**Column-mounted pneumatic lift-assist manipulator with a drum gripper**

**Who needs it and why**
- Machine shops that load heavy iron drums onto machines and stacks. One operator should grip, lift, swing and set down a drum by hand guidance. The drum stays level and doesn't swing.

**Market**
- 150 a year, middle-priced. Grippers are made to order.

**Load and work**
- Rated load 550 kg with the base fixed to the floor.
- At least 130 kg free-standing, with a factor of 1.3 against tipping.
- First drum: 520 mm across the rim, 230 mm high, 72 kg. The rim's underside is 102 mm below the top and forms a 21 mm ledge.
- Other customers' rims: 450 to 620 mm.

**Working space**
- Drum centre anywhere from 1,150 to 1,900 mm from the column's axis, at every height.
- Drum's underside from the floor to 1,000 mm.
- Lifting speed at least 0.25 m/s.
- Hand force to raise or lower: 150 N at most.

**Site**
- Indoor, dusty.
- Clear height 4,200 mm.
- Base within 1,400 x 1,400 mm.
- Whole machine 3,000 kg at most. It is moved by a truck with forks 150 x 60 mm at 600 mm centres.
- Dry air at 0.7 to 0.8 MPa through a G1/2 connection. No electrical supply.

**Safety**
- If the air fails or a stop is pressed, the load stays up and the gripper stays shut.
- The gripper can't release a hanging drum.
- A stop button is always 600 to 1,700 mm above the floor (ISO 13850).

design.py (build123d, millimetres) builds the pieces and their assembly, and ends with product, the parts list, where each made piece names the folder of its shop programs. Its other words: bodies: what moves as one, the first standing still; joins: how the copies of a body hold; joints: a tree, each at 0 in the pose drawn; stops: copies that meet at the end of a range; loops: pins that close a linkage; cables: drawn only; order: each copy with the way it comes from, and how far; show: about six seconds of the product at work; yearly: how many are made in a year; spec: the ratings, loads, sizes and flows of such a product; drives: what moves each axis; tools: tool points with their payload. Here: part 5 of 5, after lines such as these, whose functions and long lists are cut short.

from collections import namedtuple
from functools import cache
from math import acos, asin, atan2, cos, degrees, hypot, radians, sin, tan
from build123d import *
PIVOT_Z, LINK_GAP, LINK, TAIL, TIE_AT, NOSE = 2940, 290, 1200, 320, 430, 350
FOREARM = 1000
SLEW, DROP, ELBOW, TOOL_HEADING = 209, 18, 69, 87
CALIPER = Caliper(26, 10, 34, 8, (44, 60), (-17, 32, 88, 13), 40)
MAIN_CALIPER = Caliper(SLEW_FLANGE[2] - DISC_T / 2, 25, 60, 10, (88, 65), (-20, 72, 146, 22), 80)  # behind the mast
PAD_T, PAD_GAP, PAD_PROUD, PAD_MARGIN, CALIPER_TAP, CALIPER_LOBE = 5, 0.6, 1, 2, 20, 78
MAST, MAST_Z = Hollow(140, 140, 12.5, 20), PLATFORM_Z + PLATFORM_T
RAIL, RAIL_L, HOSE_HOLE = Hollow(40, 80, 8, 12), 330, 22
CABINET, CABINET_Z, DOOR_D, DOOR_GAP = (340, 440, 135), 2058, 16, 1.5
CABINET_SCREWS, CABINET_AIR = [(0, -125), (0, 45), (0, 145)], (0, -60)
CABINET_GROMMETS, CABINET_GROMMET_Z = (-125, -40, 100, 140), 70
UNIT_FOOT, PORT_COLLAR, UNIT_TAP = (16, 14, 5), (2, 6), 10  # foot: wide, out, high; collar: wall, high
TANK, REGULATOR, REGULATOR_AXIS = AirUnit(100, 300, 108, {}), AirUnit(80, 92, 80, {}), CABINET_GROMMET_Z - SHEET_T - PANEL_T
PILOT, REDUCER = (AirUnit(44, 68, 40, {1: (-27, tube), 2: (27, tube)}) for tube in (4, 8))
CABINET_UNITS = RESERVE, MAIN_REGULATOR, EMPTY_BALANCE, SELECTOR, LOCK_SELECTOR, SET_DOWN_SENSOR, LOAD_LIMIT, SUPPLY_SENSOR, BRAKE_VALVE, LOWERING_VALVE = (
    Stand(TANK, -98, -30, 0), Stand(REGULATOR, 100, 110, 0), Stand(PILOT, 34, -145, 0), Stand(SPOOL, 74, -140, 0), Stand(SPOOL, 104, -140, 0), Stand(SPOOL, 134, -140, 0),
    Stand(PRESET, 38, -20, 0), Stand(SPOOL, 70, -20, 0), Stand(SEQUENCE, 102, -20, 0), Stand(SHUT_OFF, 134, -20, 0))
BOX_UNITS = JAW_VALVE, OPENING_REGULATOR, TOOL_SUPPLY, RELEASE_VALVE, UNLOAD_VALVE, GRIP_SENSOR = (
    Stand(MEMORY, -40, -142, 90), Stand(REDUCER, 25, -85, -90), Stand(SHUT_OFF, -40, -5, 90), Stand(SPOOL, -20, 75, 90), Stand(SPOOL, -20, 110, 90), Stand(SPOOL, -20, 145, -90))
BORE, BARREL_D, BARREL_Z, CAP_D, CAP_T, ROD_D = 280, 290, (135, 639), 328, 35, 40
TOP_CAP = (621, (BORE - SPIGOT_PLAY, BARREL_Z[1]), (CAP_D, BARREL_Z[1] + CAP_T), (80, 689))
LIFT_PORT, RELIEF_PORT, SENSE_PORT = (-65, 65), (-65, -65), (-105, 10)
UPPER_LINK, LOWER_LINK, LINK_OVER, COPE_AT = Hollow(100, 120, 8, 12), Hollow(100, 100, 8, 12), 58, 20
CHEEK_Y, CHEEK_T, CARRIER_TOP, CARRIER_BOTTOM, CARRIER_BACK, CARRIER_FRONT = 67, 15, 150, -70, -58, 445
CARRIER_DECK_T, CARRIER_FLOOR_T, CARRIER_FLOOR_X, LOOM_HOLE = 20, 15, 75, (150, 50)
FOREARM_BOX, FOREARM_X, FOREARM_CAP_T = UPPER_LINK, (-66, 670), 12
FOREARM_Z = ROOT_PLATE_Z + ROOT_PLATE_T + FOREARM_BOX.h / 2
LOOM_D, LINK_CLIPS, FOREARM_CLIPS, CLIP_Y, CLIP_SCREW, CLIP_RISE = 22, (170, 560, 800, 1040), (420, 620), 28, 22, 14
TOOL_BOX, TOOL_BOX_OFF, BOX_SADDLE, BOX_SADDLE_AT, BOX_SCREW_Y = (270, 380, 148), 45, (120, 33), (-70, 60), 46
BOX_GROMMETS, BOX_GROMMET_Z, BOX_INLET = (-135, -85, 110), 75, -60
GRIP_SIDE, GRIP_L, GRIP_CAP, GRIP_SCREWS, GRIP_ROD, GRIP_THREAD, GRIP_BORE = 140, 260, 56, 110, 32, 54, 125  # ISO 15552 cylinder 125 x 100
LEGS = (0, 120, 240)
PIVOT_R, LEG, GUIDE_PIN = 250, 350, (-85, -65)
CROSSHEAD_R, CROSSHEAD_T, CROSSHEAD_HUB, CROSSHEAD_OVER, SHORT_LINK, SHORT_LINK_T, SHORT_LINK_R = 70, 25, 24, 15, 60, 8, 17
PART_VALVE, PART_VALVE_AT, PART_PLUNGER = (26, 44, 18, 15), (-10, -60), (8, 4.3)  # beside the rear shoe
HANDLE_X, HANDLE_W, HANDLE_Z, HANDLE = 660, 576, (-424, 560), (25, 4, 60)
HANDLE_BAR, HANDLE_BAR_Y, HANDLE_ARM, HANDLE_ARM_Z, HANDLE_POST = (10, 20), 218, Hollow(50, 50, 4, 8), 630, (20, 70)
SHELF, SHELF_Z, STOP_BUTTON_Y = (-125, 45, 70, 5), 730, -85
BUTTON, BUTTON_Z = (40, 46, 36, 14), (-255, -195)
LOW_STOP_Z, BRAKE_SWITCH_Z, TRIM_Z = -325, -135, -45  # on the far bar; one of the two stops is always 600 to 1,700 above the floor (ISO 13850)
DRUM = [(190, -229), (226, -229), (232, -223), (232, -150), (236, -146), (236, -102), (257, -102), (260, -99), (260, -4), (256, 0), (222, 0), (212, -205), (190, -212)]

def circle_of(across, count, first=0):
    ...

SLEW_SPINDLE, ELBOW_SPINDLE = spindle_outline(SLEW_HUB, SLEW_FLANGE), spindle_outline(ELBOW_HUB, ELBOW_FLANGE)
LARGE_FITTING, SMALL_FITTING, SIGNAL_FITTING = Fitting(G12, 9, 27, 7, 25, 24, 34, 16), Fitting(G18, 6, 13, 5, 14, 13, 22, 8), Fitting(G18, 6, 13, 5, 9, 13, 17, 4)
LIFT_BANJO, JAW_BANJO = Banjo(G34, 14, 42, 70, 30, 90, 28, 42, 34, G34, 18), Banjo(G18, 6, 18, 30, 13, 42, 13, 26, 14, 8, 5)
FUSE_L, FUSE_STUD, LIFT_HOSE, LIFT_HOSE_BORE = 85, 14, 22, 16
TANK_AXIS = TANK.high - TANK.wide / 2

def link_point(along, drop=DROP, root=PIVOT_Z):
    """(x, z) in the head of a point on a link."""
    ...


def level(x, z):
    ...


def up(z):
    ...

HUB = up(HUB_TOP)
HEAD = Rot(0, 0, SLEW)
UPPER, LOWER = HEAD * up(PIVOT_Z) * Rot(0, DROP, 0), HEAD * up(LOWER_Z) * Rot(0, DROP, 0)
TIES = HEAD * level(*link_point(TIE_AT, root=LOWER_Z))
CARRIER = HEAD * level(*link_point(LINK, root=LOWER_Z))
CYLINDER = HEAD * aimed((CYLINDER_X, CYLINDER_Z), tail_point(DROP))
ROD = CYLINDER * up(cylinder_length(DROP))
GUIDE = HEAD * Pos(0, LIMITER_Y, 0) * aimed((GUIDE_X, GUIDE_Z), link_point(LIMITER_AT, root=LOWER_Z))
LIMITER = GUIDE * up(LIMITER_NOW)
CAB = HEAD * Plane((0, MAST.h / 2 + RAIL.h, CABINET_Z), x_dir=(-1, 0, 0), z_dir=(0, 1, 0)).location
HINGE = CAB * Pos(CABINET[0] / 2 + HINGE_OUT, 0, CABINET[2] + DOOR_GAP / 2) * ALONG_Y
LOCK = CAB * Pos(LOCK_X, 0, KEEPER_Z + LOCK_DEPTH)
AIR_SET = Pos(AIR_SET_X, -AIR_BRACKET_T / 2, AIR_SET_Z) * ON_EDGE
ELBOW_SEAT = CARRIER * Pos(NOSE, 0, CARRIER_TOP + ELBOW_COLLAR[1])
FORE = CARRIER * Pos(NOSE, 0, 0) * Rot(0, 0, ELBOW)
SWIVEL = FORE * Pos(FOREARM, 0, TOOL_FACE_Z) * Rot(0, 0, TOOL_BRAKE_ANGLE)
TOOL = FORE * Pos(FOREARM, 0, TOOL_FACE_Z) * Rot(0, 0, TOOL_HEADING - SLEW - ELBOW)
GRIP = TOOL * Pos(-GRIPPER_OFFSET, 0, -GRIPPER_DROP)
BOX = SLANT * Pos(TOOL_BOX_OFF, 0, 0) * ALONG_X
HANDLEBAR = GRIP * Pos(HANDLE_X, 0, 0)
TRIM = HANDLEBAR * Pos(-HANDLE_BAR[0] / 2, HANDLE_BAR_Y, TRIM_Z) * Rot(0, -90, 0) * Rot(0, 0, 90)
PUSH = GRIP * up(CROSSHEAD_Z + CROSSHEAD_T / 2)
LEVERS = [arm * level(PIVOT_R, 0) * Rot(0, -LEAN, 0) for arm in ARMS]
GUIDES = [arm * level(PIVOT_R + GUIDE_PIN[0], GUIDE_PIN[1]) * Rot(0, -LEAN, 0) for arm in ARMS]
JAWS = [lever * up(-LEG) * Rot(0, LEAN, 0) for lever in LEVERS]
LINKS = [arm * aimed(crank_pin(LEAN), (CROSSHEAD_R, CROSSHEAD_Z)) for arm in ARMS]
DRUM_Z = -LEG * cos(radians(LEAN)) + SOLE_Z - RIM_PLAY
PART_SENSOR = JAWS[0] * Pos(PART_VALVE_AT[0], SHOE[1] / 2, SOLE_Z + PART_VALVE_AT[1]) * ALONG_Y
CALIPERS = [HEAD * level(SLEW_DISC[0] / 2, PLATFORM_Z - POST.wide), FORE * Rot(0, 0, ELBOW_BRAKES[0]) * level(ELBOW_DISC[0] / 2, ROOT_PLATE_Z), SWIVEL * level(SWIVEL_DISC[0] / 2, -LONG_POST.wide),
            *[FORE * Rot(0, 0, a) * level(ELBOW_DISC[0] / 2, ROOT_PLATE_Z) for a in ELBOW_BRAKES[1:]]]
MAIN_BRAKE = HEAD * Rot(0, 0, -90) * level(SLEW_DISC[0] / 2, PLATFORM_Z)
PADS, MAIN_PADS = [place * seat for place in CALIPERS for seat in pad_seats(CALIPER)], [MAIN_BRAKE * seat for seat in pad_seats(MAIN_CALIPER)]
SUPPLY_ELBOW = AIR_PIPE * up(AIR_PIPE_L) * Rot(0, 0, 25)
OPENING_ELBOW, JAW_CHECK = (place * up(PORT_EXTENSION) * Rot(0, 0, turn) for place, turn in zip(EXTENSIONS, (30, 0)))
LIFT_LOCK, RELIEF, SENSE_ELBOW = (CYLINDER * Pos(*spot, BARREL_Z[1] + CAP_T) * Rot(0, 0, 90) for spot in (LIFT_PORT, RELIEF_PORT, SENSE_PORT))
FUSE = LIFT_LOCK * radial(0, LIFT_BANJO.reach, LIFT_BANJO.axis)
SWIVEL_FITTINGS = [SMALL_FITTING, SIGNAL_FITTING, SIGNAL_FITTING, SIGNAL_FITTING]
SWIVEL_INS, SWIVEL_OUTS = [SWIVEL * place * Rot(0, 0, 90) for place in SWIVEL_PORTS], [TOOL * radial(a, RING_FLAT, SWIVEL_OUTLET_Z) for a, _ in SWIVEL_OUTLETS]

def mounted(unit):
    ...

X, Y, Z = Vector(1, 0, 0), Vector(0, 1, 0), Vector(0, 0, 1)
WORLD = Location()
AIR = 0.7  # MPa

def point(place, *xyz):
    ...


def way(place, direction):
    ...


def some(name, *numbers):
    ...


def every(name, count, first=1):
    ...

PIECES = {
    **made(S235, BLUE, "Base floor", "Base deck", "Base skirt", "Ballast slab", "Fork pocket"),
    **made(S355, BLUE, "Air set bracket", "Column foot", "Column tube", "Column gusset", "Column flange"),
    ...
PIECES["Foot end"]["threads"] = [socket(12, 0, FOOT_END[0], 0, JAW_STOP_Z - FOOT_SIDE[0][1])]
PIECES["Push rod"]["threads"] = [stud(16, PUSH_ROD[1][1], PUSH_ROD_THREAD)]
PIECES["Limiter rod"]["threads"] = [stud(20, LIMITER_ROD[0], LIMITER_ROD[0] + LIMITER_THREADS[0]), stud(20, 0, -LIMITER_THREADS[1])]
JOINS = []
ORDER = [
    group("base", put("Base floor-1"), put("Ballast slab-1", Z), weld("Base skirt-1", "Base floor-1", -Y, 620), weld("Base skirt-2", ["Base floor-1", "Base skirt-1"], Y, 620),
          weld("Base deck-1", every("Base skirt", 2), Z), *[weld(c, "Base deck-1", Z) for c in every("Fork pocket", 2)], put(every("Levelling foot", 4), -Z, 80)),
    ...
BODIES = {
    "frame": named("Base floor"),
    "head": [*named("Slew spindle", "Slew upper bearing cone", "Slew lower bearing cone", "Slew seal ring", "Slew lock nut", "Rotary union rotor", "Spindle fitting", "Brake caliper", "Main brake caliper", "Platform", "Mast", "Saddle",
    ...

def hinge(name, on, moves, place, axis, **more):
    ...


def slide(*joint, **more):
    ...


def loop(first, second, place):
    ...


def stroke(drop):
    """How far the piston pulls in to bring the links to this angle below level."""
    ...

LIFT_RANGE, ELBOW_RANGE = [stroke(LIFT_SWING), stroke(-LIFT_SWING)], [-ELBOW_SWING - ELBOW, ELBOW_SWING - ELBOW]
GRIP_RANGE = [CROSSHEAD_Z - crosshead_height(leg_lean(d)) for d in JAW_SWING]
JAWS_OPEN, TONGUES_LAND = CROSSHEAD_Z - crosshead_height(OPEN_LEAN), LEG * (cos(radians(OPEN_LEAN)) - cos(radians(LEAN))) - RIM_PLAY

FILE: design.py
# Slew, elbow and swivel swing freely in the operator's hand. The calipers are drawn released; applied, they hold 620, 400 and 90 N m.
JOINTS = [
    hinge("slew", "frame", "head", HUB, Z, holds_by="hand"),
    hinge("lift", "head", "upper link", UPPER, -Y),  # the piston's stroke swings it 37 degrees above and below level
    hinge("lower pivot", "head", "lower link", LOWER, -Y),
    hinge("carrier pivot", "upper link", "carrier", CARRIER * up(LINK_GAP), Y),
    hinge("tie pivot", "upper link", "ties", TIES * up(LINK_GAP), Y),
    hinge("cylinder pivot", "head", "cylinder", CYLINDER, Y),
    slide("piston stroke", "cylinder", "piston", CYLINDER * up(BARREL_Z[1]), -Z, range=LIFT_RANGE),  # on a flat floor this long gripper lands 160 before the lift ends
    hinge("limiter pivot", "head", "limiter guide", GUIDE, Y),
    slide("limiter stroke", "limiter guide", "limiter", GUIDE, Z),
    hinge("elbow", "carrier", "forearm", ELBOW_SEAT, Z, range=ELBOW_RANGE, holds_by="hand", after={"piston stroke": stroke(0)}),  # the gripper must be lifted before it folds in over the base
    hinge("swivel", "forearm", "gripper", TOOL, Z, holds_by="hand"),
    slide("grip", "gripper", "crosshead", PUSH, -Z, range=GRIP_RANGE),  # closing ends on the work, or without it in the cylinder
    slide("release", "gripper", "work", GRIP, -Z, range=[TONGUES_LAND, 250], comes_out=True, holds_by="load", after={"grip": JAWS_OPEN}),
    hinge("door", "head", "door", HINGE, Z, range=[0, 180], after={"latch": 90}),
    hinge("latch", "door", "latch", LOCK, Z, range=[0, 90]),
]
LOOPS = [loop("lower link", "carrier", CARRIER), loop("lower link", "ties", TIES), loop("piston", "upper link", ROD), loop("limiter", "lower link", LIMITER)]
for k in range(len(LEGS)):
    n = k + 1
    BODIES[f"link {n}"] = [*every("Short link", 2, 2 * k + 1), *every("Link bush", 4, 4 * k + 1)]
    BODIES[f"lever {n}"] = [*every("Lever plate", 2, 2 * k + 1), f"Lever web-{n}", *every("Leg boss", 2, 4 * k + 1), *every("Leg bush", 4, 8 * k + 1),
                            f"Link pin-{n}", f"Link circlip-{n}"]
    BODIES[f"guide {n}"] = [f"Guide link-{n}", *every("Leg boss", 2, 4 * k + 3), *every("Leg bush", 4, 8 * k + 5)]
    BODIES[f"jaw {n}"] = [*[f"{name}-{n}" for name in ("Jaw shoe", "Jaw sole", "Foot base", "Foot end", "Opening stop screw", "Opening stop nut")], *every("Foot side", 2, 2 * k + 1), *every("Shoe screw", 2, 2 * k + 1),
                          *some("Leg pin", 4 * k + 2, 4 * k + 4), *some("Leg circlip", 4 * k + 2, 4 * k + 4)]
    JOINTS += [hinge(f"link pivot {n}", "crosshead", f"link {n}", LINKS[k] * up(SHORT_LINK), Y), hinge(f"lever pivot {n}", "gripper", f"lever {n}", LEVERS[k], Y),
               hinge(f"guide pivot {n}", "gripper", f"guide {n}", GUIDES[k], Y), hinge(f"jaw pivot {n}", f"lever {n}", f"jaw {n}", JAWS[k], Y)]
    LOOPS += [loop(f"link {n}", f"lever {n}", LINKS[k]), loop(f"guide {n}", f"jaw {n}", JAWS[k] * level(*GUIDE_PIN))]
BODIES["jaw 1"] += ["Part valve-1", *every("Part valve screw", 2)]
PAD_STOPS = []
for k, (host, axis) in enumerate((("head", "Slew"), ("forearm", "Elbow"), ("forearm", "Swivel"), ("forearm", "Elbow"), ("forearm", "Elbow"), ("head", "Slew"))):
    for pad, place in list(zip(every("Brake pad", 10) + every("Main brake pad", 2), PADS + MAIN_PADS))[2 * k:2 * k + 2]:
        name = pad.lower().replace("-", " ")
        BODIES[name] = [pad]
        JOINTS.append(slide(name, host, name, place, -Z, range=[0, PAD_GAP], holds_by="load"))
        PAD_STOPS.append({"joint": name, "at": PAD_GAP, "between": [pad, f"{axis} brake disc-1"]})


# ---------------------------------------------------------------- hoses
def on(body, place, *stations):
    """Stations of a hose on one body: x, y, z, and its direction there if it is led."""
    return [(body, point(place, *s[:3]), way(place, s[3]) if len(s) > 3 else None) for s in stations]


def hose(d, *runs):
    stations = [s for run in runs for s in run]
    spots = [Vector(s[1]) for s in stations]

    def free(k):
        steps = [(spots[j + 1] - spots[j]).normalized() for j in (k - 1, k) if 0 <= j < len(spots) - 1]
        return [round(v, 4) for v in sum(steps, Vector()).normalized()]
    return {"d": d, "finish": "black rubber", "through": [[body, spot, led or free(k)] for k, (body, spot, led) in enumerate(stations)]}


CAB_ROOF, BOX_FLOOR, UNDER_LINK, UNDER_FOREARM = CABINET[1] / 2, TOOL_BOX[0] / 2, -UPPER_LINK.h / 2 - CLIP_RISE, FOREARM_Z - FOREARM_BOX.h / 2 - CLIP_RISE
LOOM_START, LOOM_END = (CABINET_GROMMETS[0], CAB_ROOF - 25, CABINET_GROMMET_Z), (-85, 70, 25)
SLEEVE_START, SLEEVE_END, SLEEVE_WAY = (BOX_FLOOR - 20, BOX_GROMMETS[2], BOX_GROMMET_Z), (-30, 10, 530), (0.5, 0, -1)


def through_roof(k, shift=0):
    return CABINET_GROMMETS[k] + shift, CAB_ROOF, CABINET_GROMMET_Z, Y


def on_unit(unit, *stations):
    return on("head" if unit in CABINET_UNITS else "gripper", mounted(unit), *stations)


def port(unit, number, direction=Z):
    return on_unit(unit, (0, unit.size.ports[number][0], unit.size.high + PORT_COLLAR[1], direction))


def tank_port(y, direction=X):
    return on_unit(RESERVE, (TANK.wide / 2, y, TANK_AXIS, direction))


def tube(source, outlet, target, inlet):
    """An arch from one unit's port to another's, in the size of the second."""
    start, end = port(source, outlet), port(target, inlet, -Z)
    a, b, out = Vector(start[0][1]), Vector(end[0][1]), Vector(start[0][2])
    crown = (a + b) / 2 + out * min((b - a).length / 2, 50)
    return hose(target.size.ports[inlet][1], start, on(start[0][0], WORLD, tuple(crown)), end)


def to_loom(k):
    """Over the tank's end into the loom, as the k-th of its five tubes."""
    (x, y, z), (dx, dz) = LOOM_START, circle_of(12, 5)[k]
    over = [(15, 70, z + 20 + 2 * dz + dx), (-70, 152 + dx, z + 5 + 2 * dz, -X)] if k else []
    return on("head", CAB, *over, (x + dx, y, z + dz, Y))


def to_handle(k):
    """Into the sleeve that leads to the handle, as the k-th of its eight tubes."""
    (x, y, z), (dy, dz) = SLEEVE_START, circle_of(10.5, 8)[k]
    return on("gripper", BOX, (x - 35, y - 18 + 2 * dy, z + 10 + 2 * dz), (x, y + dy, z + dz, X))


def from_swivel(k):
    """From the k-th way of the swivel into the tool box."""
    size, (dy, dz), round_stem = SWIVEL_FITTINGS[k], circle_of(11, 4, 180)[k], [[(40, -80, -260)], [], [(62, 45, -255)], [(-48, -62, -235), (45, -98, -290)]][k]
    return [*on("gripper", SWIVEL_OUTS[k], (size.reach, 0, size.axis, X)), *on("gripper", TOOL, *round_stem), *on("gripper", BOX, (-BOX_FLOOR, BOX_INLET + dy, BOX_GROMMET_Z + dz, X))]


def through_floor(k, shift=0):
    return on("gripper", BOX, (SLEEVE_START[0], BOX_GROMMETS[k] + shift, BOX_GROMMET_Z, X))


def into(body, place, size):
    return on(body, place, (size.reach, 0, size.axis, -X))


# There is no electrical supply. The one rail is dry air, 0.7 to 0.8 MPa, up to 1,800 litres a minute at full lift speed.
#   Supply: air set > rotary union > hollow spindle > tank. The lockable shut-off vents all but the two cylinders; the lift is vented at its relief valve.
#   Lift: tank > main regulator > 16 bore hose (5 kPa, 80 N in the hand, at full speed) > hose burst valve > lift lock > rod side of the cylinder.
#     The selector passes empty balance (0.194 MPa) at rest, else the loaded pressure, through the load limiter to the main regulator; 0.53 floats the rated 550 kg.
#     The limiter passes 0.285 MPa, 150 kg, where the free-standing base holds 1.5 times the tipping moment. The relief valve on the cylinder opens at 0.32; tipping would take 0.4.
#   Run: tool supply > upper stop > lower stop > parking valve. It opens the tool supply valve, and by swivel, loom and supply sensor the brake valve, which frees the six calipers.
#     The supply sensor trips at 0.55 MPa in the tank, well above the limiter. Stopped, parked or without supply, the brakes close and the lift is shut both ways.
#     A stop also vents the jaw valve and all buttons, while the check valve on the grip cylinder keeps the jaws shut.
#   Grip: the two upper buttons, in series, set the jaw valve. Its inlet is throttled, so the jaws have no force until they meet the work.
#   Load: trim regulator on the handle > grip sensor (0.5 MPa in the closing line, under the supply sensor's 0.55, so that the tank's dip in a fast lift doesn't cut the loaded pressure) > part valve (the rim lies against the shoe, over its toe) > unload valve > selector.
#     Nothing latches: empty jaws never get the loaded pressure, and a lost drum takes it away.
#   Release: the two lower buttons, in series, vent the loaded pressure for as long as they are held. The jaws open, at 0.2 MPa, only on the set-down signal:
#     the cylinder's own pressure is under 0.206 MPa, so less than 20 kg hangs in them.
#   Lift lock: open only with the loaded pressure or the set-down signal. Without either, a hanging load sinks through the lowering valve's throttle, at 50 mm a second.
# Tubes that share a port are joined there by push-in Y pieces and reducers
HANDLE_LINES = [(TOOL_SUPPLY, 1), (TOOL_SUPPLY, 12), (TOOL_SUPPLY, 2), (JAW_VALVE, 14), (RELEASE_VALVE, 12), (GRIP_SENSOR, 1), (GRIP_SENSOR, 2), (UNLOAD_VALVE, 3)]  # run and back, feed, grip, release, trim, part valve and back
SLEEVE_FORK, CLOSING_END, OPENING_END = (118, 108, 640), (0, -125, 385), (46, -112, 560)
CABLES = [
    # supply and lift
    hose(LARGE_FITTING.tube, on("frame", AIR_SET, (-34, 0, 35, -X), (-84, -52, 35, -Y), (-72, -120, -35), (-70, -140, -115)), into("frame", SUPPLY_ELBOW, LARGE_FITTING)),
    hose(LARGE_FITTING.tube, on("head", HUB, (0, 0, SLEW_SPINDLE[-1][1] + LARGE_FITTING.reach, Z)), on("head", HEAD, (0, -6, CABINET_Z + CABINET_AIR[1] - 60, Z)),
         on("head", CAB, (*CABINET_AIR, -RAIL.h - MAST.wall - 3, Z), (*CABINET_AIR, 14, Z)), tank_port(CABINET_AIR[1] - RESERVE.y, -X)),
    hose(LARGE_FITTING.tube, tank_port(115), on_unit(MAIN_REGULATOR, (-REGULATOR.wide / 2, 0, 50, X))),
    hose(LIFT_HOSE, on_unit(MAIN_REGULATOR, (0, REGULATOR.long / 2, REGULATOR_AXIS, Y)), on("head", CAB, through_roof(2)), on("head", HEAD, (-180, 232, 2358), (-280, 262, 2385), (-335, 282, 2470)),
         on("cylinder", FUSE, (0, 0, FUSE_L, -Z))),
    # balance
    hose(4, tank_port(-70), on("head", CAB, (-2, -150, 72), (14, -186, 82)), port(EMPTY_BALANCE, 1, -Z)),
    tube(EMPTY_BALANCE, 2, SELECTOR, 3), tube(SELECTOR, 12, SELECTOR, 1), tube(SELECTOR, 12, LOCK_SELECTOR, 12), tube(SELECTOR, 2, LOAD_LIMIT, 1),
    hose(4, port(LOAD_LIMIT, 2), on("head", CAB, (52, 22, 62)), on_unit(MAIN_REGULATOR, (-25, -REGULATOR.long / 2, 55, Y))),
    hose(4, port(SELECTOR, 12), on("head", CAB, (60, -60, 108)), to_loom(3)),
    # brakes
    hose(4, port(SUPPLY_SENSOR, 1), on("head", CAB, (55, 0, 88)), to_loom(2)),
    hose(4, tank_port(65), on("head", CAB, (40, 25, 76, X)), port(SUPPLY_SENSOR, 12, -Z)), tube(SUPPLY_SENSOR, 2, BRAKE_VALVE, 12),
    hose(6, tank_port(5), on("head", CAB, (60, -42, 82, X)), port(BRAKE_VALVE, 1, -Z)),
    hose(6, port(BRAKE_VALVE, 2), on("head", CAB, (80, 18, 100)), to_loom(1)),
    hose(6, port(BRAKE_VALVE, 2), on("head", CAB, (75, 28, 114), (-5, 120, 100), through_roof(1, -4), (-44, CAB_ROOF + 35, 20, -Z), (-55, CAB_ROOF - 20, -35, -Y), (-70, -100, -40, -Y)),
         on("head", CALIPERS[0], (-15, 40, CALIPER.pot[1] + 35), (CALIPER.at, 0, CALIPER.pot[1], -Z))),
    hose(6, on("head", CALIPERS[0], (CALIPER.at, 0, CALIPER.pot[1], Z), (-15, -90, CALIPER.pot[1] + 60)), on("head", MAIN_BRAKE, (MAIN_CALIPER.at, 45, MAIN_CALIPER.pot[1] + 40), (MAIN_CALIPER.at, 0, MAIN_CALIPER.pot[1], -Z))),
    # lift lock and set-down signal
    tube(BRAKE_VALVE, 2, LOCK_SELECTOR, 1), tube(BRAKE_VALVE, 2, SET_DOWN_SENSOR, 3), tube(BRAKE_VALVE, 2, LOWERING_VALVE, 12), tube(SET_DOWN_SENSOR, 2, LOCK_SELECTOR, 3), tube(LOWERING_VALVE, 1, SET_DOWN_SENSOR, 12),
    hose(4, port(SET_DOWN_SENSOR, 2), on("head", CAB, (112, -85, 112)), to_loom(4)),
    hose(8, port(LOWERING_VALVE, 2), on("head", CAB, (128, 19, 76, Y)), on_unit(MAIN_REGULATOR, (22, -REGULATOR.long / 2, 68, Y))),
    hose(8, port(LOWERING_VALVE, 1), on("head", CAB, (146, 5, 88), (155, 120, 74, Y), through_roof(3, -3)), on("head", HEAD, (-190, 200, 2330), (-320, 190, 2345), (-385, 185, 2450)),
         on("cylinder", SENSE_ELBOW, (125, 0, 22), (SMALL_FITTING.reach, 0, SMALL_FITTING.axis, -X))),
    hose(4, port(LOCK_SELECTOR, 2), on("head", CAB, (135, -105, 100), (158, 0, 92), (162, 130, 68, Y), through_roof(3, 5)), on("head", HEAD, (-190, 200, 2322), (-324, 190, 2338), (-393, 185, 2450)),
         on("cylinder", LIFT_LOCK, (105, 45, 20), (35, 15, LIFT_BANJO.top + 32), (0, 0, LIFT_BANJO.top, -Z))),
    # the loom: tool supply, brake line, run signal, loaded pressure and set-down signal
    hose(8, on_unit(RESERVE, (-10, TANK.long / 2, TANK_AXIS, Y)), to_loom(0)),
    hose(LOOM_D, on("head", CAB, (*LOOM_START, Y), through_roof(0)), on("head", HEAD, (70, 218, 2415), (-150, 212, 2520), (-300, 190, 2615), (-295, 120, 2730)),
         on("upper link", UPPER, (-140, 50, -160), (-10, CLIP_Y, -92), *[(x, CLIP_Y, UNDER_LINK, X) for x in LINK_CLIPS]),
         on("carrier", CARRIER, (20, 20, 140), (105, 5, 50), (LOOM_HOLE[0], 0, CARRIER_BOTTOM + 5, (0.25, 0, -1)), (205, 30, -220), (300, 105, -310)),
         on("forearm", FORE, (205, CLIP_Y, -190), (235, CLIP_Y, 50), *[(x, CLIP_Y, UNDER_FOREARM, X) for x in FOREARM_CLIPS], (810, 10, 140)), on("forearm", SWIVEL, (*LOOM_END, -Z))),
    *[hose(size.tube, on("forearm", SWIVEL, (LOOM_END[0] + dx, LOOM_END[1] + dy, LOOM_END[2], -Z)), into("forearm", place, size))
      for place, size, (dx, dy) in zip(SWIVEL_INS, SWIVEL_FITTINGS, circle_of(12, 5, 162))],
    hose(6, on("forearm", SWIVEL, (LOOM_END[0], LOOM_END[1] + 7, LOOM_END[2], -Z), (-45, 100, -20), (45, 85, -30), (108, 52, -26)), on("forearm", CALIPERS[2], (62, 22, 55), (CALIPER.at + CALIPER.pot[0] / 2, 0, 40, -X))),
    hose(6, on("forearm", FORE, (FOREARM_CLIPS[0] - 10, CLIP_Y - 6, UNDER_FOREARM, -X), (300, -35, 191), (190, -62, 243), (60, -112, 300)), on("forearm", CALIPERS[3], (CALIPER.at, 0, CALIPER.pot[1], -Z))),
    *[hose(6, on("forearm", a, (CALIPER.at, 0, CALIPER.pot[1], Z)), on("forearm", FORE, (-92, y, 307)), on("forearm", b, (CALIPER.at, 0, CALIPER.pot[1], -Z)))
      for a, b, y in ((CALIPERS[3], CALIPERS[1], -92), (CALIPERS[1], CALIPERS[4], 92))],
    # tool box
    hose(8, from_swivel(0), on("gripper", BOX, (-60, -32, 84)), port(TOOL_SUPPLY, 1, -Z)),
    hose(4, from_swivel(1), on("gripper", BOX, (-85, -15, 100), (-40, 80, 95)), port(UNLOAD_VALVE, 2, -Z)),
    hose(4, from_swivel(2), on("gripper", BOX, (-85, -30, 74)), port(TOOL_SUPPLY, 12, -Z)),
    hose(4, from_swivel(3), on("gripper", BOX, (-75, -20, 108), (-20, 50, 90)), port(RELEASE_VALVE, 1, -Z)),
    tube(TOOL_SUPPLY, 2, JAW_VALVE, 1), tube(JAW_VALVE, 2, OPENING_REGULATOR, 1), tube(JAW_VALVE, 4, GRIP_SENSOR, 12), tube(RELEASE_VALVE, 2, JAW_VALVE, 12), tube(RELEASE_VALVE, 12, UNLOAD_VALVE, 12),
    *[hose(4, port(*line), on("gripper", BOX, *[(50, -128, 88), (78, -60, 95)] * (line[0] is JAW_VALVE)), to_handle(k)) for k, line in enumerate(HANDLE_LINES)],
    # the closing line and the check valve's pilot in one sleeve, the opening line in another
    hose(8, port(JAW_VALVE, 4), on("gripper", BOX, (14, -146, 88, X)), through_floor(0, -2)), hose(4, port(JAW_VALVE, 2), on("gripper", BOX, (-5, -134, 102, X)), through_floor(0, 4)),
    hose(14, through_floor(0), on("gripper", BOX, (BOX_FLOOR + 5, BOX_GROMMETS[0], BOX_GROMMET_Z, X)),
         on("gripper", GRIP, (105, -128, 640), (108, -115, 400), (105, -120, 235, -Z), (52, -122, 180, -X), (0, -125, 235, Z), (*CLOSING_END, Z))),
    hose(8, on("gripper", GRIP, (*CLOSING_END, Z)), into("gripper", JAW_CHECK, JAW_BANJO)),
    hose(4, on("gripper", GRIP, (*CLOSING_END, Z)), on("gripper", JAW_CHECK, (18, 0, JAW_BANJO.top + 16, -X), (0, 0, JAW_BANJO.top, -Z))),
    hose(8, port(OPENING_REGULATOR, 2), on("gripper", BOX, (80, BOX_GROMMETS[1], 80, X)), through_floor(1)),
    hose(12, through_floor(1), on("gripper", BOX, (BOX_FLOOR, BOX_GROMMETS[1], BOX_GROMMET_Z, X)),
         on("gripper", GRIP, (92, -102, 705), (112, -104, 640), (160, -100, 400), (150, -102, 215, -Z), (98, -100, 160, -X), (48, -100, 215, Z), (*OPENING_END, Z))),
    hose(8, on("gripper", GRIP, (*OPENING_END, Z)), into("gripper", OPENING_ELBOW, SMALL_FITTING)),
    # two sleeved tubes down the rear leg to the part valve
    hose(10, on("gripper", GRIP, (*SLEEVE_FORK, (0.6, 0, -1)), (112, 85, 500), (104, 58, 220), (150, 55, 100), (208, 57, -20), (222, 57, -100)), on("lever 1", LEVERS[0], (-25, 52, -230, -Z)),
         on("jaw 1", JAWS[0], (-30, 60, -10), (-12, 60, -95)), on("jaw 1", PART_SENSOR, (0, 0, PART_VALVE[2], (0, 1.2, -1)))),
    # handle: sleeved tubes down each bar and on from valve to valve, and two to the upper stop
    hose(16, on("gripper", BOX, (*SLEEVE_START, X), (BOX_FLOOR, *SLEEVE_START[1:], X)), on("gripper", GRIP, SLEEVE_FORK, (280, 55, 600)), on("gripper", HANDLEBAR, (-110, 40, 585), (*SLEEVE_END, SLEEVE_WAY))),
    *[hose(d, on("gripper", HANDLEBAR, (*SLEEVE_END, SLEEVE_WAY), (0, 80 * side, 478), (10, 160 * side, HANDLE_Z[1] - 45, side * Y),
                 *[(14, HANDLE_BAR_Y * side, z, -Z) for z in (455, top + 100)], (22, HANDLE_BAR_Y * side, top + BUTTON[1] / 2, -Z))) for d, side, top in ((11, -1, BUTTON_Z[1]), (15, 1, BRAKE_SWITCH_Z))],
    *[hose(d, on("gripper", HANDLEBAR, (22, HANDLE_BAR_Y * side, upper - BUTTON[1] / 2, -Z), (22, HANDLE_BAR_Y * side, lower + BUTTON[1] / 2, -Z)))
      for d, side, lower, upper in ((10, -1, *BUTTON_Z), (13, 1, BUTTON_Z[1], BRAKE_SWITCH_Z), (11, 1, *BUTTON_Z), (10, 1, LOW_STOP_Z, BUTTON_Z[0]))],
    *[hose(4, on("gripper", TRIM, (0, y, PILOT.high + PORT_COLLAR[1], Z), (21, 1.2 * y, PILOT.high + 26, X), (42, y + 20, PILOT.high)), on("gripper", HANDLEBAR, (14, HANDLE_BAR_Y, TRIM_Z + 150, Z))) for y, _ in PILOT.ports.values()],
    *[hose(4, on("gripper", HANDLEBAR, (*SLEEVE_END, SLEEVE_WAY), (-24, -35, 510 + dy / 2), (-24, dy / 2 - 75, 580), (0, STOP_BUTTON_Y + dy, SHELF_Z - 44, Z))) for dy in (-6, 6)],
]


def mouth(place, size):
    return point(place, size.reach - 2, 0, size.axis)


def air(inlet, outlet, bore):
    return {"of": "air", "bar": 10 * AIR, "in": inlet, "out": outlet, "bore": bore}


FLOWS = [air(mouth(SUPPLY_ELBOW, LARGE_FITTING), point(HUB, 0, 0, SLEW_SPINDLE[-1][1] + LARGE_FITTING.reach - 2), 10),
         air(point(FUSE, 0, 0, FUSE_L - 2), point(CYLINDER, *LIFT_PORT, TOP_CAP[0] - 10), 14),
         *[air(mouth(inlet, size), mouth(outlet, size), size.tube / 2) for inlet, outlet, size in zip(SWIVEL_INS, SWIVEL_OUTS, SWIVEL_FITTINGS)]]
LIFT_PULL, GRIP_PULL = (AIR * 3.1416 / 4 * (bore ** 2 - rod ** 2) for bore, rod in ((BORE, ROD_D), (GRIP_BORE, GRIP_ROD)))


def over_stack(drop, radius=2400, bearing=300, heading=160):
    """The joints that hold the gripper over one spot of the floor, with the links at this angle."""
    nose = link_point(LINK, drop)[0] + NOSE
    fold = -acos((radius ** 2 - nose ** 2 - FOREARM ** 2) / (2 * nose * FOREARM))
    slew, elbow = bearing - degrees(atan2(FOREARM * sin(fold), nose + FOREARM * cos(fold))) - SLEW, degrees(fold) - ELBOW
    return {"piston stroke": stroke(drop), "slew": slew, "elbow": elbow, "swivel": heading - TOOL_HEADING - slew - elbow}


CARRYING, SET_DOWN, ON_RIM, CLEAR_OF_WORK = -24, 22.2, 23.2, 11


def drum_standing(drop):
    return {**over_stack(drop), "release": link_point(LINK, drop)[1] - link_point(LINK, SET_DOWN)[1]}


SHOW = [{"move": {"piston stroke": stroke(CARRYING)}, "seconds": 1.3}, {"move": over_stack(CARRYING), "seconds": 1.7}, {"move": over_stack(SET_DOWN), "seconds": 1.3}, {"move": drum_standing(ON_RIM), "seconds": 0.3},
        {"move": {"grip": JAWS_OPEN}, "seconds": 0.7}, {"move": drum_standing(CLEAR_OF_WORK), "seconds": 0.9}]

product = {
    "name": "Column-mounted pneumatic lift-assist manipulator arm with three-jaw drum gripper",
    "yearly": 150,
    "pieces": PIECES,
    "bodies": BODIES,
    "joins": JOINS,
    "joints": JOINTS,
    "loops": LOOPS,
    "stops": [*[{"joint": "piston stroke", "at": end, "between": [f"Lift buffer-{n}", "Limiter guide-1"]} for n, end in enumerate(LIFT_RANGE, 1)],
              *[{"joint": "elbow", "at": end, "between": ["Forearm box-1", f"Elbow buffer-{n}"]} for n, end in enumerate(ELBOW_RANGE, 1)],
              {"joint": "grip", "at": GRIP_RANGE[1], "between": ["Lever web-1", "Opening stop screw-1"]}, {"joint": "release", "at": TONGUES_LAND, "between": ["Jaw sole-1", "Drum-1"]}, *PAD_STOPS],
    # Each cylinder's pull at 0.7 and at 0.8 MPa. The lift cylinder only cancels the weight, and the operator's hand moves the arm
    "drives": [{"joint": "piston stroke", "by": ["Lift barrel-1", "Piston-1"], "rated": round(LIFT_PULL, -2), "peak": round(LIFT_PULL * 0.8 / AIR, -2), "speed": 80},
               {"joint": "grip", "by": ["Grip cylinder-1", "Grip cylinder rod-1"], "rated": round(GRIP_PULL, -2), "peak": round(GRIP_PULL * 0.8 / AIR, -2), "speed": 50}],
    # The rated payload needs four M16 anchors through the hollow feet (6 kN each at 1.5 times the tipping moment), with limiter and relief valve for 0.54 and 0.6 MPa.
    # Free-standing, as drawn, the sealed limiter and relief valve hold the load to 150 kg.
    "tools": [{"on": "Jaw shoe-1", "at": point(GRIP, 0, 0, DRUM_Z + DRUM[6][1]), "payload_kg": 550}],
    "cables": CABLES,
    "order": ORDER,
    "show": SHOW,
    "spec": {"grams": 2580000, "flows": FLOWS, "loads": [{"in": "Lift barrel-1", "bar": 8}]},
}
